We sell garden tools under our own brand and have them made under contract. We want a robotic lawn mower with its charging dock for owners of small gardens.

1. Volume is 20,000 sets a year for at least three years. The works price is at most €120 a set, without charger and wire.
2. It keeps lawns of up to 400 m² and climbs 20° slopes. The cut is 180 mm wide, at 3,000 rpm.
3. The owner sets the cutting height from above, without tools, from 20 to 60 mm in at least six steps.
4. It mows for 45 minutes on one charge, at an average draw of 50 W and 18 V nominal, then returns and charges by itself.
5. It works with our 21 V, 1.5 A plug-in charger (5.5 × 2.1 mm plug) and our boundary wire, 3 mm over its insulation.
6. The mower fits within 600 × 450 × 300 mm. Docked, the set takes no more than 750 × 480 mm of lawn and 300 mm of height. Mower and dock together weigh at most 10 kg.
7. It stays outdoors from April to October in sun and rain, splash-proof to IPX4.
8. Children and pets will be near it. It must pass IEC 60335-2-107, turn away from whatever it touches, and stop its blades within 2 s when lifted or when its stop control is pressed, wherever on that control the hand lands.
9. The owner changes blades with a screwdriver. A dealer changes the battery without opening the rest of the machine.
10. The maker is a general appliance contractor. It has or buys in sheet-metal work, die casting, machining, welding, painting, plastics and rubber moulding, extrusion, blow moulding, wire forming, heading, die cutting and electronics assembly, and it buys motors, batteries and standard parts from catalogues.

---

**Climbing and covering the lawn**

The 10 kg limit covers both halves, so I allow 7.5 kg for the mower and 1.5 kg for the dock. On 20° the mower's weight pulls back with 7.5 × 9.81 × sin 20° = 25 N. Grass drag at 14% of the weight adds about 10 N. With wheels of 115 mm radius that is 35 × 0.115 / 2 = 2.0 N m each. A 42 mm planetary gearmotor, 169:1, with its output shaft made to order, is rated at 3 N m and peaks at 4.5, at 27 rpm. That gives 0.33 m/s.

Two driven rear wheels also steer, by turning at different speeds. Driving all four would help on wet grass, but it adds two gearmotors that the price can't carry. The nose therefore rides on casters. I estimate 30% of the weight there. One caster in the middle would put the edge of support 0.7 × 162 = 113 mm to the side of the centre of gravity. Two casters, 88 mm off the middle, put it at 140 mm, so I take two.

The wheel's middle lies 39 mm outside its bearing. A bump of three times the static 26 N bends the 12 mm shaft with 78 × 39 = 3,040 N mm, or 18 MPa. A 6801 bearing in a bored seat takes the side load close to the gearbox. The seat is in a glass-filled nylon housing that also closes the tub's side.

The energy budget is 50 W × 0.75 h = 37.5 Wh. Five 18650 cells of 2.5 Ah hold 45 Wh, and five cells charge to just the 21 V of the given charger.

**A cutter that rises inside its own thread**

A rigid bar would hit a stone with its whole inertia. I use a 156 mm disc with three swinging blades of 0.6 mm stainless, whose corners sweep a radius of 90 mm. Each weighs about 2.5 g and pulls on its screw with 0.0025 × 314² × 0.072 = 18 N. At 3,000 rpm no reduction is needed, so a 57 mm motor of 0.18 N m drives the disc directly, without a belt to guard and replace.

Height could be set by raising the body on its wheels. That lifts most of the 74 N and shifts the charging contacts with every setting. I move only motor and cutter: 8 N, plus up to 6 N from the seal, an estimate to be tested. A motorised lift would suit the app age but not the price, so the owner turns a knob.

40 mm in 315° needs a lead of 45.7 mm. Three lugs carry the motor's cup evenly. On a single start they would have to sit 15 mm apart in height to bear together, so the thread has three starts and the lugs sit level. At a friction of 0.2 the thread takes about 14 N × 46 mm × tan 21° = 0.25 N m. The sleeve's seat adds about 0.15 and the ball below 0.6, so the 78 mm knob needs 1.0 / 0.039 = 26 N at its rim, which is easy. The lead angle is 9° against a friction angle of 12° on the sloping flanks, which is too close to trust under vibration. A sprung ball in eight holes holds each setting: even without friction it resists 0.24 N m, and the load turns with 14 N × 46 mm × tan 9° = 0.10.

An internal thread this steep would need an unscrewing core. I split it into three acetal segments that leave their mould sideways and stand keyed in the sleeve. Cup and drum are glass-filled PBT, which hardly swells in the wet.

**Keeping water out and toes away**

Electronics and motors live in one dry tub of glass-filled PP. The white shell is ASA, for the sun. A 4 mm foam gasket between them is squeezed by 30%. The moving cup is the hard place to seal. A sliding seal would have to follow two flats and collect grass, so a rubber bellows joins cup to tub, squeezed radially at both ends.

A shield rides with the blades, and its skirt reaches 8 mm below them except in front, where grass must enter upright. Behind, a comb under the battery cover ends 25 mm above the lawn. If it were only as wide as the battery needs, about 60 mm would stay open beside each wheel, room enough for a child's foot. So the cover has wings that carry the comb to 6 mm from the wheels, and a wall on each wing closes the space above it to 3 mm under the tub.

The bumper wraps the nose and slides back 8 mm against two springs, from 15 to 40 N together. The mower carries 0.5 × 7.5 × 0.33² = 0.4 J. The springs take 0.22 J, and the end stop and the motors take the rest. Magnets on the bumper signal the touch. Ultrasonic sensors would spare the bump, but at more cost.

A stop button guided straight down can jam when it is struck at a corner. Mine is a hinged lever, which swings as one piece. It opens two reed switches in series, and either one cuts the motors' supply without the controller. When the nose is lifted, the casters drop 13 mm and take magnets away from their sensors. When only the tail is lifted they stay up, so a tilt sensor on the main board has to notice that. It has still to be added to the design.

**Finding the charger**

A side arm would have to press across the direction of travel, where the wheels can't push. So the mower drives in nose first, under a charging head that passes over a dip in the bumper. Two pins with 10 mm heads meet combs of spring fingers 23 mm wide, so each pin stays fully on its comb for 6.5 mm of sideways error. The gap between the combs is 15 mm, so a pin can't bridge them. The wire runs under the plate's middle, and two coils in the nose follow it.

**Making, assembling, servicing**

At 60,000 sets, a €30,000 mould adds €0.50 to each, so nearly every stiff part is injection moulded with its bosses in place. Strip parts are stamped and pins are headed. Two sizes of thread-forming screw do most of the fastening.

The tub is filled in this order: bellows, drum, blade motor with its cup and sleeve, battery, drive units, casters and boards. The main board lies above the gearmotors. The blade motor's leads keep a slack loop for the 40 mm of lift, and flat cables go to the nose and keypad. Then the shell goes on with 14 screws, followed by knob, bumper, shield, disc, cover and wheels. The battery sits behind its own cover with six screws. Each blade has one cross-head screw, and a rod through shield and disc holds the disc meanwhile.

**Against the brief**

- Price: not costed. Parts, moulds and assembly must be priced against the €120 before release. The hand knob, touch sensing, only two gearmotors and moulded parts serve it.
- 400 m²: to be tested. One charge sweeps 0.18 × 0.33 × 2,700 = 160 m² before overlap, so it takes several runs.
- 20° slope: met for torque, 2.0 against 3 N m, or 4.0 against a peak of 4.5 if one wheel has to pull alone. Grip is to be tested, as it needs a friction of tan 20° / 0.7 = 0.52 for the weight alone and about 0.7 with the grass drag.
- 180 mm cut at 3,000 rpm: met. The blades sweep 2 × 90 mm, and the motor runs at 3,000 rpm without a gear.
- Cutting height: met, 20 to 60 mm in eight settings.
- 45 minutes at 50 W and 18 V: to be tested. It takes 37.5 of 45 Wh, but the drop over the charging diode leaves the pack a little short of full. Tall wet grass will shorten the run, since the blade motor alone can draw 4 A, or 72 W.
- Return and charging: to be tested.
- Charger and wire: met. The socket is 5.5 × 2.1 mm, for 24 V and 3 A, and the wire's way is 3.4 mm at its narrowest.
- Size: met. The mower is 521 × 388 × 241 mm, and docked the set is 670 × 418 × 253 mm.
- Mass: 9.0 kg estimated, met if the parts weigh in as planned.
- A season outdoors and IPX4: to be tested, the bellows first.
- Blade stop within 2 s: missed when only the tail is lifted, until the tilt sensor is added, otherwise to be tested. Disc and blades have about 0.00033 kg m², so braking at 0.18 N m takes 0.6 s.
- Turning away on touch: to be tested in front and at the corners. Missed for a touch square on the flank or at the tail, which doesn't move the bumper. Before release both places need a part that yields and a sensor, which adds to the price. How these parts hang beside the turning wheels has still to be worked out.
- IEC 60335-2-107: missed in front and at the sides, and for want of the tilt sensor, otherwise to be tested. At the 60 mm cut the shield's edge stands 52 mm above the lawn, or 73 mm at its mouth in front, and the bumper's comb ends 62 mm above it. A foot from the front or side then relies on distance: 200 mm and 104 mm to the blade tips. This is the weakest point. Before release the bumper's comb and side edges must be lowered, until a test foot, a child's included, can't reach the blades at any cut. How far down has to be found by trial, as it costs clearance in tall grass and over bumps. The model doesn't have these changes yet: it still has the high edges, and it lacks the yielding parts and sensors at flank and tail.
- Blade and battery change: met. The shank of a second, thinner screwdriver serves as the locking rod: at most 5 mm, as the holes for it are 6 mm wide. Six cover screws, two strap screws and a plug free the battery.
- Maker: met for the made parts, which are moulded, stamped, headed, wire-formed, die-cut or machined, and for the boards, which come from electronics assembly. The wheel motors' shaft isn't a catalogue item, so a supplier has to agree to it first.

design.py (build123d, millimetres) builds the pieces and their assembly, and ends with product, the parts list, where each made piece names the folder of its shop programs. Its other words: bodies: what moves as one, the first standing still; joins: how the copies of a body hold; joints: a tree, each at 0 in the pose drawn; after: joints that move first; holds_by: the pair that keeps a setting, or hand, or load; loose: taken away before the rest moves; stops: copies that meet at the end of a range; couples: gears, screws, belts and cables; followers: pushed along until they touch; springs: their two ends; cables: drawn only; order: each copy with the way it comes from, and how far; show: about six seconds of the product at work; slings: cloth or cord fast to two bodies; bends: pressed aside as the other moves; yearly: how many are made in a year; spec: the ratings, loads, sizes and flows of such a product; drives: what moves each axis. Part 1 of 4:

FILE: design.py
"""Robotic lawn mower with its charging dock: 180 mm cut, two driven wheels, two casters, cutting height set by a knob."""

import functools
import math

from build123d import *
from build123d import SkipClean

# x runs to the tail from the drive axle, z up from the lawn; the mower stands on the dock's plate.

# Wheels
GROUND = 12  # top of the dock's plate
WHEEL_R, TREAD_R, RIM_R = 115, 102, 93
WHEEL_Y, WHEEL_W = 140, 44  # inner face, width
AXLE_Z = GROUND + WHEEL_R
LUGS, LUG_FOOT, LUG_TIP = 15, 14, 7
TYRE_STRETCH = 0.02  # of its bore, on the rim
LUG_PHASE = 10  # first outer lug from the hubcap's band
WHEEL_TURN = {-1: 58, 1: 48}
WEB_Z, WEB, SPOKES, SPOKE_Z = 29, 2.5, 12, 12
HEX, HEX_LENGTH = 10, 20  # end of the wheel shaft
CAP_Z, CAP_WALL, CAP_R, FIELD_R = 42, 2.4, 92.7, 84
FIELD_DEPTH = 1
HOOKS = [(u, v) for u in (-22, 22) for v in (-62, 62)]
HOOK_W, HOOK_T, BARB = 8, 1.6, 0.6
HOOK_LEAN, HOOK_WINDOW = 3.5, (9.6, 2.8)  # degrees, at which the mould shuts beside each hook; width and reach of the window over it
CATCH_Z = WEB_Z - CAP_Z - 0.1

# Shell: half of its control net, from the middle of the nose to the middle of the tail.
# Each row: hem (x, y), shoulder, crease, edge of the channel, foot of the channel (x, y, z), deck (x, y).
SHELL_WALL = 2.8
HEM_Z, TAIL_HEM_Z, DECK_Z = 134, 176, 221
SHELL_NET = [
    ((-388, 0), (-385, 0, 175), (-370, 0, 185), (-361, 0, 187), (-352, 0, 189), (-215, 0)),
    ((-388, 36), (-385, 35, 175), (-370, 31, 185), (-361, 27, 187), (-352, 23, 189), (-215, 12)),
    ((-386, 74), (-383, 72, 174), (-368, 63, 185), (-360, 55, 188), (-351, 46, 189), (-215, 24)),
    ((-380, 112), (-377, 109, 173), (-359, 91, 189), (-352, 75, 192), (-345, 60, 190), (-214, 34)),
    ((-363, 150), (-360, 147, 171), (-339, 113, 195), (-331, 81, 200), (-326, 65, 195), (-212, 42)),
    ((-335, 176), (-333, 173, 170), (-310, 124, 202), (-305, 82, 206), (-302, 68, 200), (-208, 48)),
    ((-296, 182), (-295, 179, 169), (-275, 126, 209), (-272, 83, 214), (-271, 70, 208), (-202, 52)),
    ((-240, 183), (-240, 180, 169), (-232, 125, 215), (-232, 84, 222), (-232, 72, 217), (-190, 55)),
    ((-185, 184), (-185, 181, 169), (-188, 123, 219), (-188, 84, 226), (-188, 73, 221), (-172, 57)),
    ((-153, 185), (-154, 182, 169), (-162, 122, 220), (-162, 84, 227), (-162, 73, 221), (-154, 58)),
    ((-133, 181), (-137, 178, 170), (-148, 121, 220), (-148, 84, 227), (-148, 73, 221), (-142, 58)),
    ((-127, 158), (-131, 156, 178), (-137, 119, 220), (-136, 84, 227), (-136, 73, 221), (-132, 58)),
    ((-123, 137), (-127, 134, 187), (-125, 117, 220), (-123, 84, 227), (-123, 73, 221), (-120, 58)),
    ((-104, 135), (-106, 132, 187), (-105, 115, 220), (-104, 84, 227), (-104, 73, 221), (-102, 58)),
    ((-60, 135), (-60, 132, 187), (-60, 114, 220), (-60, 84, 227), (-60, 73, 221), (-60, 58)),
    ((0, 135), (0, 132, 187), (0, 113, 219), (-2, 84, 226), (-4, 73, 221), (-10, 58)),
    ((55, 135), (54, 132, 187), (50, 113, 217), (42, 84, 225), (36, 73, 221), (20, 58)),
    ((94, 135), (92, 132, 187), (83, 111, 214), (68, 82, 224), (59, 72, 221), (38, 56)),
    ((116, 124), (113, 121, 187), (99, 101, 213), (82, 74, 223), (70, 64, 221), (48, 48)),
    ((121, 88), (118, 86, 187), (105, 73, 214), (86, 54, 223), (73, 46, 221), (52, 34)),
    ((123, 42), (120, 41, 187), (106, 35, 215), (88, 27, 223), (75, 23, 221), (53, 17)),
    ((123, 0), (120, 0, 187), (106, 0, 215), (88, 0, 223), (75, 0, 221), (53, 0)),
]
SHELL_BLENDS = (8, 9, 4, 3)
ARCH = [(167, HEM_Z), (164, 158), (137, TAIL_HEM_Z)]  # hem in front of the wheels: y, z
ARCH_X = -150
NOSE_NOTCH = [(74, HEM_Z), (58, 159), (51, 163)]  # y, z
CHEEK_X = -371  # end of the walls beside the notch, which stand upright
SEAM = [(-351, 60), (-310, 121), (-235, 124), (-150, 122)]
SEAM_END = (-119, 130)  # where it has run down into the wheel arch
NOSE_LINES = [(-357, 41), (-365, 30)]  # x, half length
CONSOLE_X, CONSOLE_END, CONSOLE_Y, CONSOLE_Z = -246, -50, 56.5, 238
CONSOLE_LEAN = 0.68  # of its flanks, per mm of height
COVE = 1.5  # reach of the blend at its foot
CONSOLE_CROWN = [(-178, 235.5), (-40, 236.6)]  # the arc behind the keypad's slope
KEYPAD_X, KEYPAD_L, KEYPAD_W, KEYPAD_TILT, OVERLAY = -207, 51, 91, 5.8, 0.5
KEYS = [(9, y) for y in (-31.5, -10.5, 10.5, 31.5)]  # on the keypad
KEY = 13
LAMPS = [(-13, y) for y in (-33, -23, -13, 0, 10, 20, 30)]
MAT_L, MAT_W, MAT, PLUNGER = 40, 84, 1, 6.8
KEY_SKIN, KEY_WEB = 0.6, 1.5  # thickness of a key, and width of the free web round it
RAIN_X, RAIN_Y, RAIN_Z = -328, 6.2, 192
KNOB_X, KNOB_D, KNOB_TOP, KNOB_TURN = -109, 78, 253, 16
HOLLOW_R, HOLLOW_LEAN = 22, 14.8  # between its lobes: from the axis at the top, degrees
WELL_D, WELL_Z, STEM_D = 86, 228, 18
DRAIN_W, DRAIN_Z = 2.6, (228.2, 234.4)  # from the well into the seam behind the console
PLUG_D, PLUG = 28, 2
KNOB_SEAT = 228  # under the knob's screw
PANEL_END, PANEL_Z, PANEL_WALL = 66, 237, 2.2
STOP_X, STOP_L, STOP_W, STOP_TOP = -14.5, 45, 92, 249
STOP_PIVOT_X, STOP_PIVOT_Z, STOP_PIN, CRADLE_Y, STOP_SWING = 46, 232.8, 3.6, 28, 8  # the key is hinged under the panel and swings down by degrees
STOP_SPRING_Y, STOP_MAGNET_Y, STOP_MAGNET_Z = 16, 32, 230.3
DECK_RIBS, DECK_RIB_Z = (-32, 22), 207  # across the deck, under the stop key
PANEL_SCREWS = [(x, s * y) for x, y in ((-44, 30), (32, 38)) for s in (-1, 1)]
# Each magnet comes down over one end of its reed, which then feels 6 mT; at rest it feels 1.3 mT
REED_X, REED_Z, REED_PITCH, REED_SIDE = STOP_X + 8.5, 211, 14, 6.65  # middle, flange, screws, reed beside the screws
REED_SCREWS = [(REED_X + u * REED_PITCH / 2, s * (STOP_MAGNET_Y - REED_SIDE)) for s in (-1, 1) for u in (-1, 1)]

# Tub
TUB_WALL, FLOOR_Z, RIM_Z = 3, 98, 177
TUB = (-342, 97, 110, 32)  # at the rim: front, rear, half width, corner
TUB_DRAFT = 1.5
FLANGE = (-358, 113, 127)
RIM_GASKET, SEAL_Z = (4, -1, 3), 179.8  # closed-cell foam: thickness, inner and outer edge from the rim; edge of the shell's wall in it
SHELL_SCREWS = [(x, s * y) for x, y in ((-351.5, 78), (-335, 113.5), (-240, 120.5), (-145, 120.5), (-54, 120.5), (54, 120.5), (107.5, 45)) for s in (-1, 1)]
SEAT_Y, SEAT_BORE = 118, 46.4  # axle housings
SEAT_SCREWS = [(u, v) for u in (-33, 33) for v in (-14, 14)]
GEARBOX_D, GEARBOX_PCD, GEARBOX_PILOT, SHAFT_D, COLLAR_D = 42, 35, 25, 12, 14  # face of a 42 mm planetary gearbox
SHAFT_PLAY = 0.02  # the shaft is 12 f6: its bearing goes on by hand, so no press bears on the gearbox
HOUSING_T, HOUSING_TOP, BEARING_Z, SHAFT_SEAL_Z = 4, 14.5, 2.3, 10
PLATEAU_Z, DRUM_Z, DRUM_SCREW_R = 118.5, 120, 69
PLATEAU_BORE, PLATEAU_T = 58, 2.6  # radius and length of the hole in which the bellows seals
BAY = (9, 83, 70)  # battery bay: front, rear, half width
PACK, PACK_Z, PAD = (70, 100, 24), 72, (56, 84, 3)
BAY_X = (BAY[0] + BAY[1]) / 2
BATTERY_LEAD, VENT = (24, 59.5), (-215, 60)  # holes in the floor
LEAD_HOLE = 18  # passes the battery lead's VH plug, 15.5 across corners
PACK_PLUG, PLUG_IN = (13, 19, 9), 4  # the pack's plug, which is pulled in the bay, and how deep it sits
PACK_PLUG_AT = (BATTERY_LEAD[0], PLUG_IN - PACK[1] / 2 - PACK_PLUG[1] / 2, PACK_Z + 12)
STRAP_Y, STRAP_W, STRAP_T = 58, 20, 1
COVER_Z, COVER_T = 63, 2.5
BAY_GASKET, BAY_SQUEEZE = (3, -0.6, 2.8), 1  # closed-cell foam: thickness, inner and outer edge from the bay
COVER_END_Y, COVER_EARS = 82, [(BAY[0] - 7.2, 0), (BAY[1] + 7.2, 0)]
COVER_SCREWS = [*((BAY_X + u, s * COVER_END_Y) for u in (-23, 23) for s in (-1, 1)), *COVER_EARS]
GUARD_TEETH, GUARD_PITCH, GUARD_Z = 20, 14, GROUND + 25  # a comb under the cover, from wheel to wheel, keeps toes from the blades
CHARGE_LEAD_Y, CHARGE_LEAD_Z, HOLDER_SCREW_Y, HOLDER_SCREW_Z = 1.4, 164, 44, 150

# Boards: middle (x, y, underside), length along x, width, screw holes
BOARD = 1.6
MAIN_AT, MAIN_SIZE = (26, 0, 154), (120, 180)
MAIN_HOLES = [(-54, -84), (-54, 84), (54, -84), (54, 84), (-46, 0), (54, 0)]
NOSE_AT, NOSE_SIZE = (-301, 0, 144), (38, 208)
NOSE_HOLES = [(-10, -62), (-10, 62), (12, 0)]
KEYBOARD_AT, KEYBOARD_SIZE = (-205, 0, 218.4), (56, 108)
KEYBOARD_HOLES = [(u, v) for u in (-20, 14) for v in (-49, 49)]
DOCK_BOARD_AT, DOCK_BOARD_SIZE = (-446, 0, 85), (64, 110)
DOCK_BOARD_HOLES = [(u, v) for u in (-26, 26) for v in (-49, 49)]

# Cutter and its lift
CUT_LOW, CUT_HIGH, NOTCHES, NOTCH_ANGLE = 20, 60, 8, 45
NOTCH = 0
LIFT_STEP = (CUT_HIGH - CUT_LOW) / (NOTCHES - 1)
LEAD = LIFT_STEP * 360 / NOTCH_ANGLE
BLADE_Z = GROUND + CUT_LOW + NOTCH * LIFT_STEP
BLADE_L, BLADE_W, BLADE_T, BLADE_TIP, BLADE_HOLE, BLADE_BEVEL = 35, 18, 0.6, 27, 5.8, 15
BLADE_R, BLADE_ANGLES = 62.5, (0, 120, 240)
DISC_D, DISC_Z, DISC_T, DISC_SCREW_R = 156, 1, 3, 14.5  # heights from the blade
HUB_Z, HUB_D, HUB_FLANGE, HUB_BODY, HUB_L, HUB_PILOT, HUB_PILOT_L = 11, 38, 6, 23, 14, 14, 2.5
SET_SCREW_Z = 10
CUP_Z, CUP_H, CUP_R, CUP_FLAT, CUP_WALL = 27, 104, 44, 41, 3
MOTOR_D, MOTOR_L, MOTOR_PCD, MOTOR_PILOT, SPINDLE_D = 57, 55, 38, 25, 8  # face of a 57 mm motor
CUP_KEY_W, CUP_KEY_H = 3.6, 2.5  # on each flat, at the rim
SHIELD_R, SHIELD_SCREW_R, SHIELD_WALL, LIP = 101, 33.5, 2.5, 1.5
# The bellows is squeezed between the cup's spigot and the shield's bore, and between the drum's spigot and the tub's bore
CUP_SPIGOT, DRUM_SPIGOT, SHIELD_BORE = (24, 25.5, 3.8), (54.2, 56.2, 4.7), 27.2  # inner and outer radius, length; radius
BELLOWS_SQUEEZE, LEAD_IN = 0.6, 0.5
BEAD_D, BEAD_H = 10.6, 0.4  # on its lower lip, round each of the shield's screws
SKIRT_Z, MOUTH_X, MOUTH_Z = -8, -35, 13  # the shield reaches below the blades, but lets the grass in upright at the front
INSERT_D, INSERT_L = 5.6, 7  # hole for a heat-set M4 insert
STARTS, THREAD_R, THREAD_CREST, THREAD_FLANK = 3, (44.8, 48.4), 1.2, 20  # left-hand thread in the sleeve: crest and root, width of the crest, degrees
THREAD_Z, LEDGE_Z, SLEEVE_BORE, SLEEVE_R = 163.3, 152.5, 50.4, 53.2  # lowest rib at the middle of a segment; what the segments stand on and in
RIB_END = 28  # of the topmost rib, past the middle of a segment
LUG_ARC, LUG_CROWN, LUG_START = 16, 0.4, 37.5  # the cup's lugs; at the lowest cut they are so many degrees from the middle of a segment
KNOB_STOP_R, KNOB_STOP_W, KNOB_STOP_ANGLE = 64.7, 10, 270
DRUM_FOOT, DRUM_TOP, THRUST_Z = 102, 150, 146
DRUM_RIBS = (22.5, 63)  # degrees to each side of the x axis, clear of the flats
SLEEVE_TOP, CAP_T, POST = 208, 2.5, 10
DETENT_R, DETENT_ANGLE, DETENT_BALL, DETENT_HOLE = 57.5, 90, 6, 4.6
CABLE_Z = 140  # where the motor's lead leaves cup and drum

# Casters
CASTER_X, CASTER_Y, CASTER_D, CASTER_W, TRAIL = -292, 88, 72, 36, 30
CASTER_Z = GROUND + CASTER_D / 2
CASTER_DROP, BUSH_TOP, CAP_SEAT = 13, 120, 114
FORK_Z, FORK_TOP, FORK_GAP, FORK_T = 85, 97, 22.3, 3
CASTER_HUB, WHEEL_BUSH = 21, (6, 8, 5, 12)  # half length; bore, outside, length under the flange, flange
CASTER_STEM_D, CASTER_AXLE_D = 8, 6
STEM_PLAY, AXLE_PLAY = 0.15, 0.1  # off the headed shanks, which run in pressed-in bushes
STEM_CLIP_Z = BUSH_TOP + 1 + CASTER_DROP
STEM_TOP = STEM_CLIP_Z + 4

# Bumper: skirt (x, y), edge (x, y, z), top (x, y)
BUMPER_WALL, BUMPER_TOP, BUMPER_HEM, BUMPER_FRONT_HEM = 3, 131, 73, 88
BUMPER_NET = [
    ((-400, 0), (-397, 0, 125), (-386, 0)), ((-400, 38), (-397, 38, 125), (-386, 36)), ((-396, 78), (-393, 78, 125), (-382, 75)),
    ((-388, 118), (-385, 117, 124), (-374, 113)), ((-373, 159), (-370, 157, 123), (-360, 149)), ((-342, 187), (-340, 185, 121), (-333, 173)),
    ((-300, 194), (-300, 192, 119), (-297, 179)), ((-240, 194), (-240, 192, 118), (-240, 179)), ((-180, 194), (-180, 192, 118), (-180, 179)),
    ((-125, 194), (-125, 192, 118), (-125, 179)), ((-85, 194), (-86, 192, 118), (-90, 179)), ((-55, 160), (-57, 159, 118), (-68, 152)),
    ((-55, 80), (-57, 80, 118), (-68, 78)), ((-55, 0), (-57, 0, 118), (-68, 0)),
]
BUMPER_RIBS = [(13, -399), (39, -398), (65, -396), (91, -392), (117, -386), (141, -377.5)]  # y, x of the skirt there
BUMPER_END = [(-118, BUMPER_HEM), (-120, 94), (-138, 120), (-140, BUMPER_TOP + 5)]  # x, z
DISH_Z, DISH_Y, DISH_SLOPE = 120, 44, 0.6  # its top dips under the charging head: height, half width of the floor, rise per mm
BUMPER_INSIDE = (-364, 125)  # inner edge of its top: x, y
BUMP_TRAVEL = 8
BUMPER_POSTS = [(x, s * 138) for x in (-272, -182) for s in (-1, 1)]
BUMP_SPRING_Y, BUMP_SPRING_Z, BUMP_SEAT_X = 60, 117, -341
# Ring magnets ride level with their sensors: the field falls from 6 to 4 mT over the bumper's travel
BUMP_SENSOR = (-316, 101)
BUMP_MAGNET = (BUMP_SENSOR[0] + 6, 122, 144.3)

# Charging contacts
HOLDER_X, HOLDER_BACK, HOLDER_Z, HOLDER_WALL = -358, -343, 154, 2.5
HOLDER_SHAPE = (-19, 19, HOLDER_SCREW_Y + 8, 4)
CONTACT_Y, CONTACT_W, FINGERS, FINGER_GAP, CONTACT_T = 19, 23, 4, 2, 0.3
CONTACT_TOP, CONTACT_SCREW_Z = 172, 167
CONTACT_FOOT, CONTACT_ARM, CONTACT_TIP, CONTACT_BEND, CONTACT_R = 11, 19, 6, 20, 1.5  # straight lengths, first bend, inner radius
CONTACT_HOOK, CONTACT_ROOT = 50, 9.5  # second bend; where the fingers begin
CONTACT_FREE = 6  # degrees that the fingers stand further out off the dock: 2 mm, for 0.85 N a finger at 290 MPa
PIN_Z, PIN_HEAD, PIN_HEAD_T, PIN_D, PIN_L = 141, 10, 2, 5, 7.5
PIN_THREAD, PIN_DRILL, LUG_T = (2.5, 5.5), (2.05, 7), 0.6  # in its end, for the screw of the lead's ring terminal: diameter, depth

# Dock
PLATE = [(-527, 108, 25), (-406, 209, 70), (143, 209, 28)]  # corners: x, y, radius
PLATE_WALL, PLATE_BEVEL, RAMP_X = 3, 13, 76
SLOT_X, SLOT_PITCH, SLOT_W, SLOT_COLUMNS = -393.8, 15.3, 9, 30
SLOT_ROW, SLOT_L, SLOT_EDGE, BAR_DROP = 25.5, 21, 191, 1.2
WIRE_W, WIRE_H, WIRE_EXIT = 3.4, 4.2, 122  # way of the boundary wire under the middle bar, open on the ramp
PEG_HOLES = [(x, s * y, d) for x, y, d in ((-422, 156, 26), (-178, 172, 15), (71, 172, 26)) for s in (-1, 1)]
TOWER_X, TOWER_BACK, TOWER_WALL = -467, -507, 2.5
LAP_X, LAP_INSET = -473, 3.1  # the front runs on inside the back, 0.6 clear of it
# Arches of the tower, from the crown down one side and round under the plate: y, z
TOWER_ARCH = [(0, 174), (34, 174), (68, 172), (95, 144), (116, 113), (126, 74), (132, 30), (135, -10), (120, -50), (0, -50)]
TOWER_BACK_ARCH = [(0, 161), (28, 161), (56, 159), (78, 136), (94, 107), (103, 71), (108, 29), (111, -10), (100, -36), (0, -36)]
TOWER_BELLY = [(-450, 0, 161), (-450, 32, 161), (-450, 63, 159), (-448, 88, 136), (-445, 109, 108), (-442, 120, 72), (-439, 127, 29), (-437, 130, -10), (-437, 115, -44), (-437, 0, -44)]
TOWER_FACE_X = -409
TOWER_FACE = [(0, 40), (20, 40), (40, 39), (58, 36), (72, 30), (82, 22), (88, 10), (90, -6), (80, -24), (0, -24)]
NOSE_X, NOSE_TOP, NOSE_TILT = -421, 170, 19  # the tower's nose: its front, its top at the seam
DOCK_PANEL_X, DOCK_PANEL = -444, (39, 68)
DOCK_LAMPS = [(-11, y) for y in (-18, 0, 18)]  # on the panel
LAMP_Z = -4.35  # of their collars
HEAD_W, HEAD_TOP, HEAD_LOW, HEAD_ROOT = 36, 149.5, 133.5, 124.5
TOWER_SCREWS = [(s * y, z) for y, z in ((98, 60), (66, 118)) for s in (-1, 1)]
TOWER_FEET = [(x, s * 45) for x in (-501, -415) for s in (-1, 1)]
TOWER_DRAINS = [(TOWER_X, s * SLOT_ROW / 2) for s in (-1, 1)]  # in the plate
JACK_AT, TERMINAL_Y, TERMINAL_Z = (0, 70), 18, 45
VENT_SLOTS = (52, 57, 62)

# Thread-forming screws: pilot hole, boss, clearance hole
BIG, SMALL = (3.4, 8.4, 4.6), (2.35, 6, 3.3)
SIDES = (-1, 1)

# Inside corners of the mouldings: between walls half a wall, at the root of ribs and bosses, and in seats and grooves
ROOT, SEAT_ROOT = 0.8, 0.4

# Seats of O-rings, which they squeeze by a quarter
BIG_RING, SMALL_RING, RING_DEPTH = 6.7, 5.5, 0.75  # for 4 x 1 and 3 x 1, round a screw
FACE_RING = (23.7, 26.5, 1.5)  # for 48 x 2: inner and outer radius, depth

# Sockets on the boards
MAIN_SOCKETS = {"right wheel": (-53, 54), "blade": (-53, 22), "blade sensors": (-53, -18), "left wheel": (-53, -54), "charge": (-20, 83), "battery": (14, 82),
                "nose": (-24, -84), "keypad": (3, -84), "stop": (28, -84)}
NOSE_SOCKETS = {"main": (10, -32), "rain": (-10, 0)}
KEYBOARD_SOCKET = (24, -24)
DOCK_SOCKETS = {"supply": (-26, 0), "loop": (-26, 26), "pins": (26, 24), "lamp 0": (26, -24), "lamp 1": (26, -15), "lamp 2": (26, -6)}


def tan(degrees):
    return math.tan(math.radians(degrees))


def polar(r, degrees, x=0):
    return x + r * math.cos(math.radians(degrees)), r * math.sin(math.radians(degrees))


def block(x0, x1, y0, y1, z0, z1):
    return Solid.make_box(abs(x1 - x0), abs(y1 - y0), abs(z1 - z0), Plane((min(x0, x1), min(y0, y1), min(z0, z1))))


def pin(tip, root, d, draft=0.6):
    """A round boss or core pin: d across at its tip, wider by the draft toward its root."""
    way = Vector(root) - Vector(tip)
    at = Plane(tip, z_dir=way)
    return Solid.make_cone(d / 2, d / 2 + way.length * tan(draft), way.length, at) if draft else Solid.make_cylinder(d / 2, way.length, at)


def post(x, y, tip, root, d, draft=0.6):
    return pin((x, y, tip), (x, y, root), d, draft)


def pilot(mouth, end, d):
    """A cored hole for a thread-forming screw, d across at its mouth."""
    return pin(mouth, end, d, -0.55)


def boss(tip, root, screw):
    """A screw boss that is cored right through."""
    return pin(tip, root, screw[1] - 0.6).cut(pilot(tip, root, screw[0]))


def ring_seat(x, y, z, d, way=1):
    """The seat of a screw's O-ring in a face at z that looks up (1) or down (-1)."""
    return post(x, y, z - way * RING_DEPTH, z + way * 0.5, d, 0)


def outline(points, z=None):
    return Wire.make_polygon([(*p, z) for p in points] if z is not None else points)


def frustum(*rings):
    """A solid with flat sides through rings of corners."""
    sides = [[a[k - 1], a[k], b[k], b[k - 1]] for a, b in zip(rings, rings[1:]) for k in range(len(a))]
    return Solid(Shell([Face(outline(corners)) for corners in (*sides, rings[0], rings[-1])])).fix()


def flared(small, large):
    """The solid between two outlines, of which the one is the other grown all round."""
    rise = small.center() - large.center()
    rise, grow = Vector(0, 0, rise.Z), (large.bounding_box().size.Y - small.bounding_box().size.Y) / 2
    if grow < 0:
        return flared(large, small)
    prism = Solid.extrude(Face(large), rise)
    sides = [face for face in prism.faces() if abs(face.normal_at().Z) < 0.5]
    return prism.draft(sides, Plane(large.center(), z_dir=rise), math.degrees(math.atan(grow / rise.length))) if grow > 1e-6 else prism


def rounded(x0, x1, half, r, z, grow=0):
    """A rectangle with round corners about y = 0, grown all round."""
    face = Face(outline([(x0 - grow, -half - grow), (x1 + grow, -half - grow), (x1 + grow, half + grow), (x0 - grow, half + grow)], z))
    return face.fillet_2d(r + grow, face.vertices()).outer_wire()


def hoop(x, half, low, top, r):
    """The edges of an upright rectangle with round corners, across the x axis."""
    edges = []
    for k, (y, z) in enumerate(((half - r, top - r), (r - half, top - r), (r - half, low + r), (half - r, low + r))):
        edges.append(Edge.make_three_point_arc(*((x, y + u, z + v) for u, v in (polar(r, 90 * k + a) for a in (0, 45, 90)))))
    return [edge for arc, following in zip(edges, edges[1:] + edges[:1]) for edge in (arc, Edge.make_line(arc @ 1, following @ 0))]


def ruled(rings):
    """A solid with straight flanks through rings of as many edges each."""
    sides = [Face.make_surface_from_curves(a, b) for near, far in zip(rings, rings[1:]) for a, b in zip(near, far)]
    return Solid(Shell([*sides, Face(Wire(rings[0])), Face(Wire(rings[-1]))])).fix()


def tray(shape, tip, root, grow=0, draft=1):
    """A drafted block on a rounded rectangle (x0, x1, half width, corner): grown by grow at its tip, wider toward its root."""
    return flared(rounded(*shape, tip, grow), rounded(*shape, root, grow + abs(root - tip) * tan(draft)))


def fence(shape, tip, root, inner, outer, draft=0.6):
    """A drafted wall round a rounded rectangle, between two offsets at its tip."""
    return tray(shape, tip, root, outer, draft).cut(tray(shape, tip, root, inner, -draft))


def rib(a, b, tip, root, t, draft=0.6):
    """A drafted rib from a to b, t thick at its tip."""
    along = (Vector(b) - Vector(a)).normalized()
    across, grow = Vector(-along.Y, along.X), abs(root - tip) * tan(draft)
    ring = lambda z, g: [Vector(*p, z) + along * (g * e) + across * ((t / 2 + g) * s) for p, e, s in ((a, -1, -1), (b, 1, -1), (b, 1, 1), (a, -1, 1))]
    return frustum(ring(tip, 0), ring(root, grow))


def corners(part, where, hollow=True):
    """The sharp edges of a part at whose middles where() holds: its inside corners, or else its outside ones."""
    sides, found = {}, []
    for face in part.faces():
        for edge in face.edges():
            sides.setdefault(edge, []).append(face)
    for edge, faces in sides.items():
        if len(faces) == 2 and where(edge @ 0.5):
            first, second = (face.normal_at(edge @ 0.5) for face in faces)
            if first.get_angle(second) > 15 and (first.cross(second).dot(edge % 0.5) < 0) == hollow:
                found.append(edge)
    return found


def level(*heights):
    """Chooses what lies at one of these heights."""
    return lambda point: any(abs(point.Z - z) < 0.01 for z in heights)


def around(spots, r):
    """Chooses what lies within r of one of these spots, in plan."""
    return lambda point: any(math.hypot(point.X - x, point.Y - y) < r for x, y in spots)


def anywhere(point):
    return True


def along_x(points, x0, x1):
    return Solid.extrude(Face(outline([(x0, y, z) for y, z in points])), (x1 - x0, 0, 0))


def along_y(points, y0, y1):
    return Solid.extrude(Face(outline([(x, y0, z) for x, z in points])), (0, y1 - y0, 0))


def turned(points):
    """A solid of revolution about z from its half section (r, z); a third number rounds that corner."""
    section = Face(outline([(r, 0, z) for r, z, *_ in points]))
    for r, z, radius in (point for point in points if len(point) == 3):
        section = section.fillet_2d(radius, [section.vertices().sort_by_distance((r, 0, z))[0]])
    return Solid.revolve(section, 360, Axis.Z)


def hexagon(flats, tip, root, draft=0):
    ring = lambda z, af: [(*polar(af / math.sqrt(3), a), z) for a in range(0, 360, 60)]
    return frustum(ring(tip, flats), ring(root, flats + 2 * abs(root - tip) * tan(draft)))


def both(points):
    """A half outline (across, other) with its mirror image."""
    return [*points, *[(-a, b) for a, b in reversed(points) if a]]


def closed_curve(points):
    """A smooth ring through the points, in six arcs."""
    count = len(points)
    at = lambda k: points[k % count]
    way = lambda k: ((at(k + 1) - at(k - 1)) * 8 - (at(k + 2) - at(k - 2))) / 12
    ends = [round(k * count / 6) for k in range(7)]
    return Wire([Edge.make_spline([at(k) for k in range(a, b + 1)], [way(a), way(b)], parameters=list(range(b - a + 1)), scale=False) for a, b in zip(ends, ends[1:])])


def skin(net, blends, up, wall=0):
    """A smooth body, symmetric about y = 0. Each row of the net runs from the open side to the top, up; the rows' points form closed
    rings, of which the first and the last are flat. Flanks between the rings meet in blends. With wall: the room inside."""
    up, rows = Vector(up), [[Vector(p) for p in row] for row in net]
    rows += [[Vector(p.X, -p.Y, p.Z) for p in row] for row in rows[-2:0:-1]]
    count = len(rows)
    rows = [[(a + b * 4 + c) / 6 for a, b, c in zip(rows[j - 1], rows[j], rows[(j + 1) % count])] for j in range(count)]
    hand = math.copysign(1, sum(rows[j - 1][0].cross(rows[j][0]).dot(up) for j in range(count)))
    lines = []
    for j, row in enumerate(rows):
        moved = []
        for k, p in enumerate(row):
            run = (rows[(j + 1) % count][k] - rows[j - 1][k]) * hand
            below = run.cross(p - row[k - 1]).normalized() if k else None
            above = run.cross(row[k + 1] - p).normalized() if k < len(row) - 1 else up
            if below is None:
                flat = above - up * above.dot(up)
                moved.append(p - flat * (wall / flat.dot(above)) - up * (wall > 0))
            else:
                moved.append(p - (below + above) * (wall / (1 + below.dot(above))))
        line = [moved[0]]
        for a, p, b, size in zip(moved, moved[1:], moved[2:], blends):
            size = min(size, 0.42 * (a - p).length, 0.42 * (b - p).length)
            start, end = p + (a - p).normalized() * size, p + (b - p).normalized() * size
            line += [start, (start + p * 2 + end) / 4, end]
        lines.append([*line, moved[-1]])
    rings = [closed_curve(ring) for ring in zip(*lines)]
    bands = [rings[k:k + 2] for k in range(0, len(rings), 3)] + [rings[k:k + 3] for k in range(1, len(rings) - 2, 3)]
    faces = [face for band in bands for face in Shell.make_loft(band, len(band) == 2).faces()]
    return Solid(Shell([*faces, Face(rings[0]), Face(rings[-1])])).fix()


# ---------------------------------------------------------------- shell and controls

KEYPAD_Z = CONSOLE_CROWN[0][1] + (KEYPAD_X - CONSOLE_CROWN[0][0]) * tan(KEYPAD_TILT)
KEYPAD_PLACE = Location((KEYPAD_X, 0, KEYPAD_Z), (0, -KEYPAD_TILT, 0))
KEYPAD = (-KEYPAD_L / 2, KEYPAD_L / 2, KEYPAD_W / 2, 4)
KEY_MAT = (-MAT_L / 2, MAT_L / 2, MAT_W / 2, 3)
KEY_SHAPE = (-KEY / 2, KEY / 2, KEY / 2, 3)
STOP_KEY = (-STOP_L / 2, STOP_L / 2, STOP_W / 2, 10)
RAIN_SEAT = (RAIN_X - 5, RAIN_X + 5, RAIN_Y + 5, 4.9)
COLLAR_Z = SLEEVE_TOP + CAP_T + 0.6


@functools.cache
def deck_body(wall=0):
    net = [[(*hem, HEM_Z - 6), *middle, (*deck, DECK_Z)] for hem, *middle, deck in SHELL_NET]
    return skin(net, SHELL_BLENDS, (0, 0, 1), wall)


@functools.cache
def console_body(wall=0):
    """The raised console: leaning flanks under a roof that rises over the keypad and is crowned at the knob."""
    shape, inset = (CONSOLE_X, 0, CONSOLE_Y, 13), wall * math.hypot(1, CONSOLE_LEAN)
    flanks = flared(*(rounded(*shape, z, (CONSOLE_Z - z) * CONSOLE_LEAN - inset) for z in (244, 203 - wall)))
    (x0, z0), (x1, z1) = CONSOLE_CROWN
    front, knee, rear = Vector(x0 - 120, -100, z0 - 120 * tan(KEYPAD_TILT) - wall), Vector(x0, -100, z0 - wall), Vector(x1 + 80, -100, z1 - wall - 10)
    low = [rear, Vector(rear.X, -100, 190), Vector(front.X, -100, 190), front, knee]
    roof = Wire([Edge.make_tangent_arc(knee, knee - front, rear), *(Edge.make_line(a, b) for a, b in zip(low, low[1:]))])
    body = (flanks & Solid.extrude(Face(roof), (0, 200, 0))).solid()
    top = [f for f in body.faces() if f.normal_at().Z > 0.95]
    body = body.fillet(max(4 - wall, 2), [e for f in top for e in f.edges() if abs(e.center().X - x0) > 0.1 or abs(e.center().Y) > 1])
    body = body.cut(along_y([(CONSOLE_END - wall + 0.7, 200 - wall), (CONSOLE_END - wall - 0.2, 250), (90, 250), (90, 190), (CONSOLE_END - wall + 0.9, 190)], -99, 99)).solid()
    return body.fillet(wall / 2, corners(body, lambda p: p.X > CONSOLE_END - 5 and p.Z > 205, False)) if wall else body


def height(body, x, y):
    return max(point.Z for point, _ in body.find_intersection_points(Axis((x, y, 0), (0, 0, 1))))


def groove(points, width=1.8, depth=0.7):
    """A fine V line in the shell's top, along a path in plan."""
    path = Wire.make_polygon(points, close=False)
    path = path.fillet_2d(14, [v for v in path.vertices() if (v.X, v.Y) not in (points[0], points[-1])]) if len(points) > 2 else path
    steps, sections = round(path.length / 7), []
    for k in range(steps + 1):
        p, way = path @ (k / steps), path % (k / steps)
        z, across = height(deck_body(), p.X, p.Y), Vector(-way.Y, way.X) * (1.5 * width)
        sections.append(outline([Vector(p.X, p.Y, z - depth), Vector(p.X, p.Y, z + 2 * depth) + across, Vector(p.X, p.Y, z + 2 * depth) - across]))
    return Solid.make_loft(sections)


def console_cove(foot):
    """The blend along the console's foot, which runs from one end of its flanks round its front to the other."""
    path, sections = Wire(foot), []
    steps = round(path.length / 5)
    for k in range(steps + 1):
        along = 1 + (path.length - 2) * k / steps
        p, way = path @ (along / path.length), path % (along / path.length)
        out = Vector(way.Y, -way.X).normalized()
        out *= math.copysign(1, out.dot(p - Vector(KNOB_X, 0)))
        a, b = (Vector(q.X, q.Y, height(body, q.X, q.Y) - 0.05) for body, q in ((deck_body(), p + out * COVE), (console_body(), p - out * COVE * 0.6)))
        sections.append(Wire([Edge.make_three_point_arc(a, p + ((a + b) / 2 - p) * 0.55, b), *Wire.make_polygon([b, p - out * 0.6 - Vector(0, 0, 1), a], close=False).edges()]))
    return Solid.make_loft(sections)


def seam_tail(side, steps=8):
    """The seam's end on the steep flank, where it becomes a ledge that leaves the mould."""
    (x0, y0), (x1, y1), rings = SEAM[-1], SEAM_END, []
    for t in (k / steps for k in range(steps + 1)):
        x, y = x0 + 0.4 + (x1 - x0) * t, y0 + (y1 - y0) * t ** 1.6
        z, w = height(deck_body(), x, y) - 0.8, 0.8 + 1.2 * (1 - t) ** 2
        rings.append([(x, side * (y + u), z + v) for u, v in ((0, 0), (2, 1.3), (2, 7 + 0.7 * w), (-w - 0.3, 7 + 0.7 * w), (-w, 0.7 * w))])
    return frustum(*rings)


def under_hem():
    """All that lies under the shell's lower edge, with the arch over the tub's tail and the charging recess."""
    return [block(-460, 200, -260, 260, HEM_Z - 60, HEM_Z), along_x(both([(ARCH[0][0], HEM_Z - 9), *ARCH]), ARCH_X, 200),
            along_x(both([(NOSE_NOTCH[0][0], HEM_Z - 9), *NOSE_NOTCH]), -460, -360)]


def well_drain(end):
    """A slot that widens from the knob's well toward the tail."""
    start, (low, top) = KNOB_X + WELL_D / 2 - 2, DRAIN_Z
    ring = lambda x, g: [(x, s * (DRAIN_W / 2 + g), z) for s, z in ((-1, low - g), (1, low - g), (1, top + g), (-1, top + g))]
    return frustum(ring(start, 0), ring(end, (end - start) * tan(0.6)))


def stop_cradle(y):
    """Open at the top: the rear panel keeps the stop key's pin in it."""
    x, z, r = STOP_PIVOT_X, STOP_PIVOT_Z, STOP_PIN / 2 + 0.12
    mouth = along_y([(x - r, z), (x + r, z), (x + r + 0.1, z + 3), (x - r - 0.1, z + 3)], y - 3, y + 3)
    return rib((x - 4, y), (x + 4, y), z + 1.4, DECK_Z - 1, 2.6).cut(pin((x, y - 3, z), (x, y + 3, z), 2 * r, 0), mouth)


KEYBOARD_TOP, KEYBOARD_POSTS = KEYBOARD_AT[2] + BOARD, [(KEYBOARD_AT[0] + u, v) for u, v in KEYBOARD_HOLES]


def at_sealing_wall(point):
    front, rear, half, r = TUB
    outside = math.hypot(max(front + r - point.X, point.X - rear + r, 0), max(abs(point.Y) - half + r, 0)) - r
    return -1 < outside < 3 and point.Z > SEAL_Z + 1


def shell_room():
    """The room under the shell. What stands into it is blended at its root, where the room has an outside edge."""
    with SkipClean():  # a seam across the nose lets the sealing wall's blend run on through the channel's foot
        nose, rest = deck_body(SHELL_WALL).split(Plane.YZ.offset(CASTER_X), Keep.BOTH)
        sealed = nose.fuse(rest).cut(fence(TUB, SEAL_Z, 230, 0.1, 1.9, 0.55)).solid()
    with BuildPart() as room:
        add([sealed.fillet(ROOT, corners(sealed, at_sealing_wall, False)), console_body(SHELL_WALL)])
        add([rib((x, -TUB[2] - 0.7), (x, TUB[2] + 0.7), DECK_RIB_Z, 226, 1.4) for x in DECK_RIBS], mode=Mode.SUBTRACT)
        fillet(corners(room.part, lambda p: any(abs(p.X - x) < 1.5 for x in DECK_RIBS) and p.Z > DECK_RIB_Z + 0.1, False), 0.7)
        well = [(0, COLLAR_Z), (STEM_D / 2 + 3.2, COLLAR_Z), (STEM_D / 2 + 3.5, WELL_Z - SHELL_WALL, SHELL_WALL / 2), (WELL_D / 2 + 2.2, WELL_Z - SHELL_WALL, 3.5), (WELL_D / 2 + 3, 245), (0, 245)]
        add([Pos(KNOB_X, 0) * turned(well), *(boss((x, y, RIM_Z), (x, y, 226), BIG) for x, y in SHELL_SCREWS), *(post(x, y, REED_Z, DECK_Z, SMALL[1]) for x, y in REED_SCREWS)], mode=Mode.SUBTRACT)
        fillet(corners(room.part, lambda p: around([*SHELL_SCREWS, *REED_SCREWS], 5)(p) and not around(SHELL_SCREWS, 2)(p) or around([(KNOB_X, 0)], WELL_D / 2 + 3)(p), False), ROOT)
        add([KEYPAD_PLACE * tray(KEY_MAT, -4.2, 0, 2, 20), tray(RAIN_SEAT, RAIN_Z - 3, RAIN_Z + 6, 2, 10), *(post(x, y, KEYBOARD_TOP, 240, SMALL[1]) for x, y in KEYBOARD_POSTS)], mode=Mode.SUBTRACT)
        fillet(corners(room.part, lambda p: around([(RAIN_X, 0)], 14)(p) or abs(p.X - KEYPAD_X) < KEYPAD_L / 2 and abs(p.Y) < KEYBOARD_SIZE[1] / 2 and p.Z > DECK_Z, False), 0.5)
        cheek = NOSE_NOTCH[0][0] + 1.5
        add([*(rib((SHELL_NET[0][0][0], s * cheek), (CHEEK_X, s * cheek), HEM_Z, 195, 1.4) for s in SIDES),
             rib((KNOB_X + WELL_D / 2 - 3, 0), (CONSOLE_END - 1, 0), WELL_Z - SHELL_WALL + 0.4, 245, DRAIN_W + 3.2)], mode=Mode.SUBTRACT)
        fillet(corners(room.part, lambda p: p.X < CHEEK_X + 1 and abs(abs(p.Y) - cheek) < 1.5 and p.Z > HEM_Z + 0.1, False), ROOT)
    return room.part


@functools.cache
def make_shell():
    seam = [(x, -y) for x, y in SEAM[::-1]] + SEAM
    with BuildPart() as shell:
        add([deck_body(), console_body()])
        fillet(corners(shell.part, lambda p: abs(p.X - CONSOLE_END) < 0.5), 0.6)  # in the seam to the rear panel
        add(console_cove(corners(shell.part, lambda p: p.X < CONSOLE_END - 0.5 and p.Z > 205 and abs(p.Y) < SHELL_NET[9][4][1])))
        add([shell_room(), *under_hem()], mode=Mode.SUBTRACT)
        add([post(STOP_X, s * STOP_SPRING_Y, DECK_Z + 7, DECK_Z - 1, 4.4) for s in SIDES] + [stop_cradle(s * CRADLE_Y) for s in SIDES])  # pegs for the stop key's springs, and its cradles
        fillet(corners(shell.part, lambda p: p.X > CONSOLE_END + 5 and level(DECK_Z)(p)), SEAT_ROOT)
        lines = [groove(seam), *(seam_tail(s) for s in SIDES), *(groove([(x, -half), (x, half)]) for x, half in NOSE_LINES)]
        # Well of the knob, with the seat of an O-ring 17.5 x 2, and marks for the eight heights
        well = Pos(KNOB_X, 0) * turned([(0, COLLAR_Z - 1), (STEM_D / 2 + 0.3, COLLAR_Z - 1), (STEM_D / 2 + 0.12, WELL_Z - 3), (STEM_D / 2 + 1.6, WELL_Z - 3), (STEM_D / 2 + 1.6, WELL_Z), (WELL_D / 2 - 0.5, WELL_Z, SHELL_WALL / 2), (WELL_D / 2 + 0.2, 245), (0, 245)])
        marks = [post(x, y, height(console_body(), x, y) - 0.5, 245, 2, 10) for x, y in (polar(WELL_D / 2 + 7, k * NOTCH_ANGLE, KNOB_X) for k in range(NOTCHES))]
        # Seats of the overlay and the key mat, with holes for keys and lamps
        keypad = [KEYPAD_PLACE * tray(KEYPAD, -OVERLAY, 1, 0.2, 10), KEYPAD_PLACE * tray(KEY_MAT, -OVERLAY - MAT, 2, 0.2, 10)]
        under = lambda u, v: tuple((KEYPAD_PLACE * Pos(u, v, -OVERLAY - MAT)).position)[:2]
        keypad += [Pos(under(u, v)) * tray(KEY_SHAPE, 222, 240, KEY_WEB - 0.1, 0.6) for u, v in KEYS] + [post(*under(u, v), 222, 240, 3) for u, v in LAMPS]
        studs = [tray(RAIN_SEAT, RAIN_Z, RAIN_Z + 8, 0, 20), *(post(RAIN_X, s * RAIN_Y, RAIN_Z - 5, RAIN_Z + 1, 4.2, 0) for s in SIDES)]
        holes = [post(x, y, DECK_Z - 4, DECK_Z + 1, SMALL[2], 0) for x, y in PANEL_SCREWS]
        holes += [ring_seat(x, y, DECK_Z, SMALL_RING) for x, y in PANEL_SCREWS] + [ring_seat(RAIN_X, s * RAIN_Y, RAIN_Z, BIG_RING) for s in SIDES]
        holes += [pilot((x, y, KEYBOARD_TOP), (x, y, KEYBOARD_TOP + 8.5), SMALL[0]) for x, y in KEYBOARD_POSTS] + [pilot((x, y, REED_Z), (x, y, DECK_Z - 2.5), SMALL[0]) for x, y in REED_SCREWS]
        add([*lines, well, well_drain(CONSOLE_END + 2), *marks, *keypad, *studs, *holes], mode=Mode.SUBTRACT)
    return shell.part


def panel_body(wall=0):
    """The rear panel carries the console's flanks on to a bowed end."""
    rings = []
    for z, back in ((DECK_Z - wall, 0), (PANEL_Z - wall, 9)):
        half = CONSOLE_Y + (CONSOLE_Z - z) * CONSOLE_LEAN - wall * math.hypot(1, CONSOLE_LEAN)
        x0, x1 = CONSOLE_END + 1 + wall + back / 30, PANEL_END - back - wall * 1.15
        bow = Edge.make_three_point_arc((x1 - 8, -half, z), (x1, 0, z), (x1 - 8, half, z))
        face = Face(Wire([bow, *Wire.make_polygon([(x1 - 8, half, z), (x0, half, z), (x0, -half, z), (x1 - 8, -half, z)], close=False).edges()]))
        rings.append(face.fillet_2d(17 - back / 2 - wall, [v for v in face.vertices() if v.X > 0]).outer_wire())
    return Solid.make_loft(rings, True)


def panel_drain(side):
    """A notch in the rear panel's front wall."""
    return rib((CONSOLE_END - 1, side * 48), (CONSOLE_END + 6, side * 48), DECK_Z + 1.5, DECK_Z - 1, 8, 10)


def make_rear_panel():
    with BuildPart() as panel:
        add(panel_body())
        fillet([e for e in panel.edges().group_by(Axis.Z)[-1] if e.center().X > CONSOLE_END + 5], 2.5)
        add(panel_body(PANEL_WALL), mode=Mode.SUBTRACT)
        add(Pos(STOP_X, 0) * tray((STOP_KEY[0] - 0.9, *STOP_KEY[1:]), PANEL_Z - 4, PANEL_Z + 1, 0.5, 0), mode=Mode.SUBTRACT)  # the key leans forward as it sinks
        add([post(x, y, DECK_Z, PANEL_Z - 1, SMALL[1] + 0.8) for x, y in PANEL_SCREWS])
        fillet(corners(panel.part, lambda p: not level(PANEL_Z - PANEL_WALL)(p)), PANEL_WALL / 2 + 0.3)
        fillet(corners(panel.part, level(PANEL_Z - PANEL_WALL)), PANEL_WALL / 2)
        add([pilot((x, y, DECK_Z), (x, y, PANEL_Z - PANEL_WALL), SMALL[0]) for x, y in PANEL_SCREWS], mode=Mode.SUBTRACT)
        add([panel_drain(s) for s in SIDES], mode=Mode.SUBTRACT)
    return panel.part


def make_stop_key():
    """A lever: wherever it is pressed it swings down as one, until its flange meets the deck."""
    flange, ceiling, pivot, low, half = PANEL_Z - PANEL_WALL, STOP_TOP - 2.2, STOP_PIVOT_X - STOP_X, STOP_PIVOT_Z, CRADLE_Y - 1.7
    with BuildPart() as key:
        add(tray(STOP_KEY, flange, STOP_TOP, 0, -1))
        fillet(key.edges().group_by(Axis.Z)[-1], 3.5)
        add(tray(STOP_KEY, flange, low, 1.8, 1))  # keeps it under the panel
        add(tray(STOP_KEY, flange - 3, ceiling, -2.2, -1), mode=Mode.SUBTRACT)
        fillet(corners(key.part, level(ceiling)), 1.3)
        fillet(corners(key.part, level(flange)), SEAT_ROOT)
        # Tongue and pin; the tongue's ribs land on the deck under a blow
        add([block(STOP_L / 2, pivot, -half, half, low, low + 1.6), pin((pivot, -CRADLE_Y - 3, low), (pivot, CRADLE_Y + 3, low), STOP_PIN, 0)])
        side = [(STOP_L / 2 - 1.9, low + 1), (STOP_L / 2 - 1.7, low - 6.1), (STOP_L / 2 + 2.5, low - 6.7), (pivot - 0.5, low - 1), (pivot - 0.5, low + 1)]
        add([along_y(side, y - 2, y + 2) & rib((0, y), (pivot + 2, y), low - 8, low + 2, 1.4) for y in (2 - half, 0, half - 2)])
        fillet([e for e in corners(key.part, lambda p: p.X > STOP_L / 2 and low - 0.1 < p.Z < low + 1.7) if e.length > 30], SEAT_ROOT)
        for s in SIDES:  # peg of a spring, and seat of a magnet 6 x 3
            add([post(0, s * STOP_SPRING_Y, ceiling - 4, STOP_TOP - 1, 4.4), post(0, s * STOP_MAGNET_Y, STOP_MAGNET_Z, STOP_TOP - 1, 9)])
            for y, r in ((STOP_SPRING_Y, SEAT_ROOT), (STOP_MAGNET_Y, ROOT)):
                fillet(corners(key.part, around([(0, s * y)], 5)), r)
            add([post(0, s * STOP_SPRING_Y, ceiling, ceiling - 5, 2), post(0, s * STOP_MAGNET_Y, STOP_MAGNET_Z + 3, STOP_MAGNET_Z - 1, 6.1, 0),
                 post(0, s * STOP_MAGNET_Y, ceiling, STOP_MAGNET_Z, 4.6)], mode=Mode.SUBTRACT)
    return key.part


def knob_hollows(low, wall=0):
    """Four hollows that lean back, between the lobes; with wall: as they stand into the room inside."""
    hollow = lambda z, r: Face(outline([(r, -10 - wall * 0.4), (r + 30, -38 - wall * 0.4), (r + 30, 38 + wall * 0.4), (r, 10 + wall * 0.4)], z))
    faces = [hollow(z, HOLLOW_R - wall + (KNOB_TOP + 1 - z) * tan(HOLLOW_LEAN)) for z in (low, KNOB_TOP + 1)]
    rings = [face.fillet_2d(9 + wall, face.vertices().group_by(Axis.X)[0]).outer_wire() for face in faces]
    body = Solid.make_loft(rings, True)
    body = body.fillet(wall * 0.7, [e for e in body.edges().group_by(Axis.Z)[0] if e.center().X < 50]) if wall else body
    return [Rot(0, 0, 45 + 90 * k) * body for k in range(4)]

def make_height_knob():
    wall, hem, shelf, foot, r = 2.2, WELL_Z + 0.6, 241, SLEEVE_TOP + CAP_T + 0.3, KNOB_D / 2
    ceiling = KNOB_TOP - wall
    with BuildPart() as room:
        add(turned([(0, hem - 1), (r + 0.2 - wall, hem - 1), (r - 0.8 - wall, ceiling - 6, 4), (r - 5 - wall * 0.6, ceiling, 3), (0, ceiling)]))
        add(knob_hollows(shelf - wall, wall), mode=Mode.SUBTRACT)
        fillet(corners(room.part, lambda p: p.Z > hem, False), wall / 2)
    with BuildPart() as knob:
        add(turned([(0, hem), (r + 0.3, hem), (r, shelf - 1), (r - 1, shelf), (0, shelf)]))
        add(turned([(0, shelf - 3), (r - 0.3, shelf - 3), (r - 0.8, KNOB_TOP - 6), (r - 5, KNOB_TOP), (0, KNOB_TOP)]).cut(*knob_hollows(shelf - 4)))
        add(room.part, mode=Mode.SUBTRACT)
        # Stem with its hexagon socket, screw well and the seat of the plug
        seat, stem = KNOB_TOP - PLUG - 2, lambda z: (STEM_D - 0.4) / 2 + (z - foot) * tan(0.55)
        add(turned([(0, foot), (stem(foot), foot), (stem(seat), seat, wall / 2), (PLUG_D / 2 + 1.5, seat, wall / 2), (PLUG_D / 2 + 1.8, ceiling, ROOT), (PLUG_D / 2 + 3, ceiling), (PLUG_D / 2 + 3, ceiling + 1), (0, ceiling + 1)]))
        add([rib(polar(STEM_D / 2 - 1, a), polar(STEM_D / 2 + 4, a), hem, KNOB_TOP - 1, 1.2) for a in range(0, 360, 60)])  # they keep the stem's O-ring down
        fillet(corners(knob.part, lambda p: around([(0, 0)], PLUG_D / 2 + 1)(p) and p.Z > hem + 1), SEAT_ROOT)
        bore, plug = 11.6 / 2, PLUG_D / 2 + 0.45
        add([hexagon(POST + 0.15, KNOB_SEAT - 3, foot, 0.55), hexagon(POST + 0.15, foot + 1.2, foot, 35), post(0, 0, KNOB_SEAT - 4, KNOB_SEAT + 1, BIG[2], 0), ring_seat(0, 0, KNOB_SEAT, BIG_RING),
             turned([(0, KNOB_SEAT), (bore, KNOB_SEAT, wall / 2), (bore + (KNOB_TOP - PLUG - KNOB_SEAT) * tan(0.55), KNOB_TOP - PLUG), (plug, KNOB_TOP - PLUG, SEAT_ROOT), (plug, KNOB_TOP + 1), (0, KNOB_TOP + 1)])], mode=Mode.SUBTRACT)
        add(rib(polar(r - 0.7, -KNOB_TURN), polar(r + 3, -KNOB_TURN), shelf - 3, KNOB_TOP, 1.4), mode=Mode.SUBTRACT)  # the pointer, on a mark at every notch
    return knob.part


def make_knob_plug():
    with BuildPart() as plug:
        Cylinder(PLUG_D / 2, PLUG, align=(Align.CENTER, Align.CENTER, Align.MIN))
        chamfer(plug.edges().group_by(Axis.Z)[-1], 0.5)
        add(post(0, 0, -6, 0, 12.3, 0.55))  # soft, and 3% over the screw's well
        chamfer(plug.edges().group_by(Axis.Z)[0], 0.4)
        add(post(0, 0, 0, -7, 8.6), mode=Mode.SUBTRACT)
    return plug.part


def make_keypad_overlay():
    with BuildPart() as overlay:
        with BuildSketch():
            RectangleRounded(KEYPAD_L, KEYPAD_W, KEYPAD[3])
            with Locations(KEYS):
                RectangleRounded(KEY + 0.6, KEY + 0.6, 3.3, mode=Mode.SUBTRACT)
            with Locations(LAMPS):
                Circle(1.5, mode=Mode.SUBTRACT)
        extrude(amount=OVERLAY)
    return overlay.part


def make_key_mat():
    """A translucent skin that seals the keypad. Each key is hollow, hangs in a thin web over the shell's window, and has a plunger down to its switch."""
    top = MAT + OVERLAY + 0.4
    with BuildPart() as mat:
        add(tray(KEY_MAT, 0, MAT, 0, 0))
        with Locations(KEYS):
            add(tray(KEY_SHAPE, KEY_SKIN, top, KEY_WEB, 0), mode=Mode.SUBTRACT)
            add(tray(KEY_SHAPE, 0, top, 0, 0))
            add(tray(KEY_SHAPE, -1, top - KEY_SKIN, -KEY_SKIN, 0), mode=Mode.SUBTRACT)
            add(post(0, 0, -PLUNGER, top - KEY_SKIN / 2, 2.4, 3))
    return mat.part


# ---------------------------------------------------------------- bumper

def bumper_dish(wall):
    """The dip in the bumper's top, with its rounded front edge."""
    rings = []
    for s, out in ((-1, 30), (-1, 0), (1, 0), (1, 30)):
        y, z = s * (DISH_Y + out + 0.28 * wall), DISH_Z - 8 + out * DISH_SLOPE
        arc = [(u, y, z + v) for u, v in (polar(8 - wall, a, BUMPER_NET[0][1][0] + 5.5) for a in (170, 130, 90))]
        rest = [arc[2], (BUMPER_INSIDE[0] + 30, y, arc[2][2]), (BUMPER_INSIDE[0] + 30, y, 150), (-410, y, 150), (-410, y, arc[0][2]), arc[0]]
        rings.append([Edge.make_three_point_arc(*arc), *(Edge.make_line(a, b) for a, b in zip(rest, rest[1:]))])
    return ruled(rings)


@functools.cache
def bumper_body(wall=0):
    net = [[(*skirt, BUMPER_HEM - 8), edge, (*top, BUMPER_TOP)] for skirt, edge, top in BUMPER_NET]
    body = skin(net, (3.5,), (0, 0, 1), wall)
    # Each end is scooped out toward the wheel, down to a ledge
    scoop = lambda s, z, x, y: outline([(x - wall * 1.2, s * (y - wall * 1.1)), (-100, s * (y - wall * 1.1)), (-100, s * 215), (x - 12 - wall * 1.2, s * 215)], z)
    return body.cut(bumper_dish(wall), *(Solid.make_loft([scoop(s, 97 - wall, -157, 187), scoop(s, 136 - wall, -180, 176)], True) for s in SIDES))


def under_bumper():
    """All that lies under the skirt's lower edge, which is raised over the comb."""
    return along_x(both([(260, 20), (260, BUMPER_HEM), (185, BUMPER_HEM), (149, BUMPER_FRONT_HEM)]), -460, 0)


def behind_bumper():
    return along_y([*BUMPER_END, (-140, 180), (0, 180), (0, BUMPER_HEM)], -260, 260)


@functools.cache
def make_bumper():
    under, (inside_x, inside_y) = BUMPER_TOP - BUMPER_WALL, BUMPER_INSIDE
    with BuildPart() as bumper:
        add(bumper_body())
        add([bumper_body(BUMPER_WALL), under_bumper(), behind_bumper()], mode=Mode.SUBTRACT)
        teeth, hem = [], BUMPER_FRONT_HEM
        for y, x in BUMPER_RIBS:  # the comb: each rib runs over the top, down the skirt and ends in a tooth
            round_off = (y / BUMPER_RIBS[-1][0]) ** 2
            crest = [(x - 1.3, hem), (x + 0.9, BUMPER_TOP - 6 - 4 * round_off), (x + 4.3, BUMPER_TOP - 2.8 - 2.4 * round_off), (x + 11.5 + 3 * round_off, BUMPER_TOP + 1), (x + 27, BUMPER_TOP + 1)]
            buried = [(x + 27, under + 1.5), (x + 13 + 2 * round_off, under + 1.5), (x + 3.4, under - 6 - 3 * round_off), (x + 1.6, hem)]
            if y < DISH_Y:
                crest = [(x - 1.3, hem), (x + 0.4, DISH_Z - 3), (x + 2.8, DISH_Z - 0.2), (x + 7, DISH_Z + 1), (x + 27, DISH_Z + 1)]
                buried = [(x + 27, DISH_Z - 1.5), (x + 6, DISH_Z - 1.5), (x + 3, DISH_Z - 5), (x + 1.6, hem)]
            tooth = [(x - 1.3, hem), (x + 8, hem - 14), (x + 13, hem - 14), (x + 22, hem - 2), (x + 23, buried[0][1]), *buried[1:]]
            for s in SIDES:
                teeth += [along_y(crest + buried, s * y - 1, s * y + 1), along_y(tooth, s * y - 3, s * y + 3) & rib((-410, s * y), (-340, s * y), hem - 17, BUMPER_TOP, 1.5, 0.55)]
        add(teeth)
        add(tray((inside_x, 0, inside_y, 32), DISH_Z - BUMPER_WALL - 2, BUMPER_TOP + 3, 0, 0), mode=Mode.SUBTRACT)
        with BuildSketch(Plane.XY.offset(under - 1)):  # slots for the tub's posts
            with Locations([(x - BUMP_TRAVEL / 2, y) for x, y in BUMPER_POSTS]):
                SlotOverall(BUMP_TRAVEL + BIG[1] + 0.4, BIG[1] + 1.2)
        extrude(amount=5, mode=Mode.SUBTRACT)
        for s in SIDES:  # spring seats and the magnets' posts
            y, z = s * BUMP_SPRING_Y, BUMP_SPRING_Z
            add(rib((inside_x - 1.3, y - 7), (inside_x - 1.3, y + 7), z - 8, under + 1, 2.4, 0.55).cut(bumper_dish(1)))
            add(along_y([(inside_x - 1, z - 3.3), (inside_x + 4, z - 3.3), (inside_x + 6, z - 1.5), (inside_x + 6, z + 1.5), (inside_x + 4, z + 3.3), (inside_x - 1, z + 3.3)], y - 1, y + 1))
            x, y, z = BUMP_MAGNET[0], s * BUMP_MAGNET[1], BUMP_MAGNET[2]
            add([rib((x, y - s * 5), (x, s * (inside_y + 2)), BUMPER_TOP, under, 12), post(x, y, z, under + 1, BIG[1])])
            add(pilot((x, y, z), (x, y, BUMPER_TOP - 0.5), BIG[0]), mode=Mode.SUBTRACT)
    return bumper.part


# ---------------------------------------------------------------- drive wheels: z points outward from the inner face

def wheel_room():
    """What lies open toward the mower, between hub, web and rim."""
    return turned([(8.58, -0.6), (9, HEX_LENGTH - 2, 3), (11.6, HEX_LENGTH + 2, 3), (11.8, WEB_Z, 2), (RIM_R - 2.4, WEB_Z, WEB / 2), (RIM_R - 2, -0.6)])
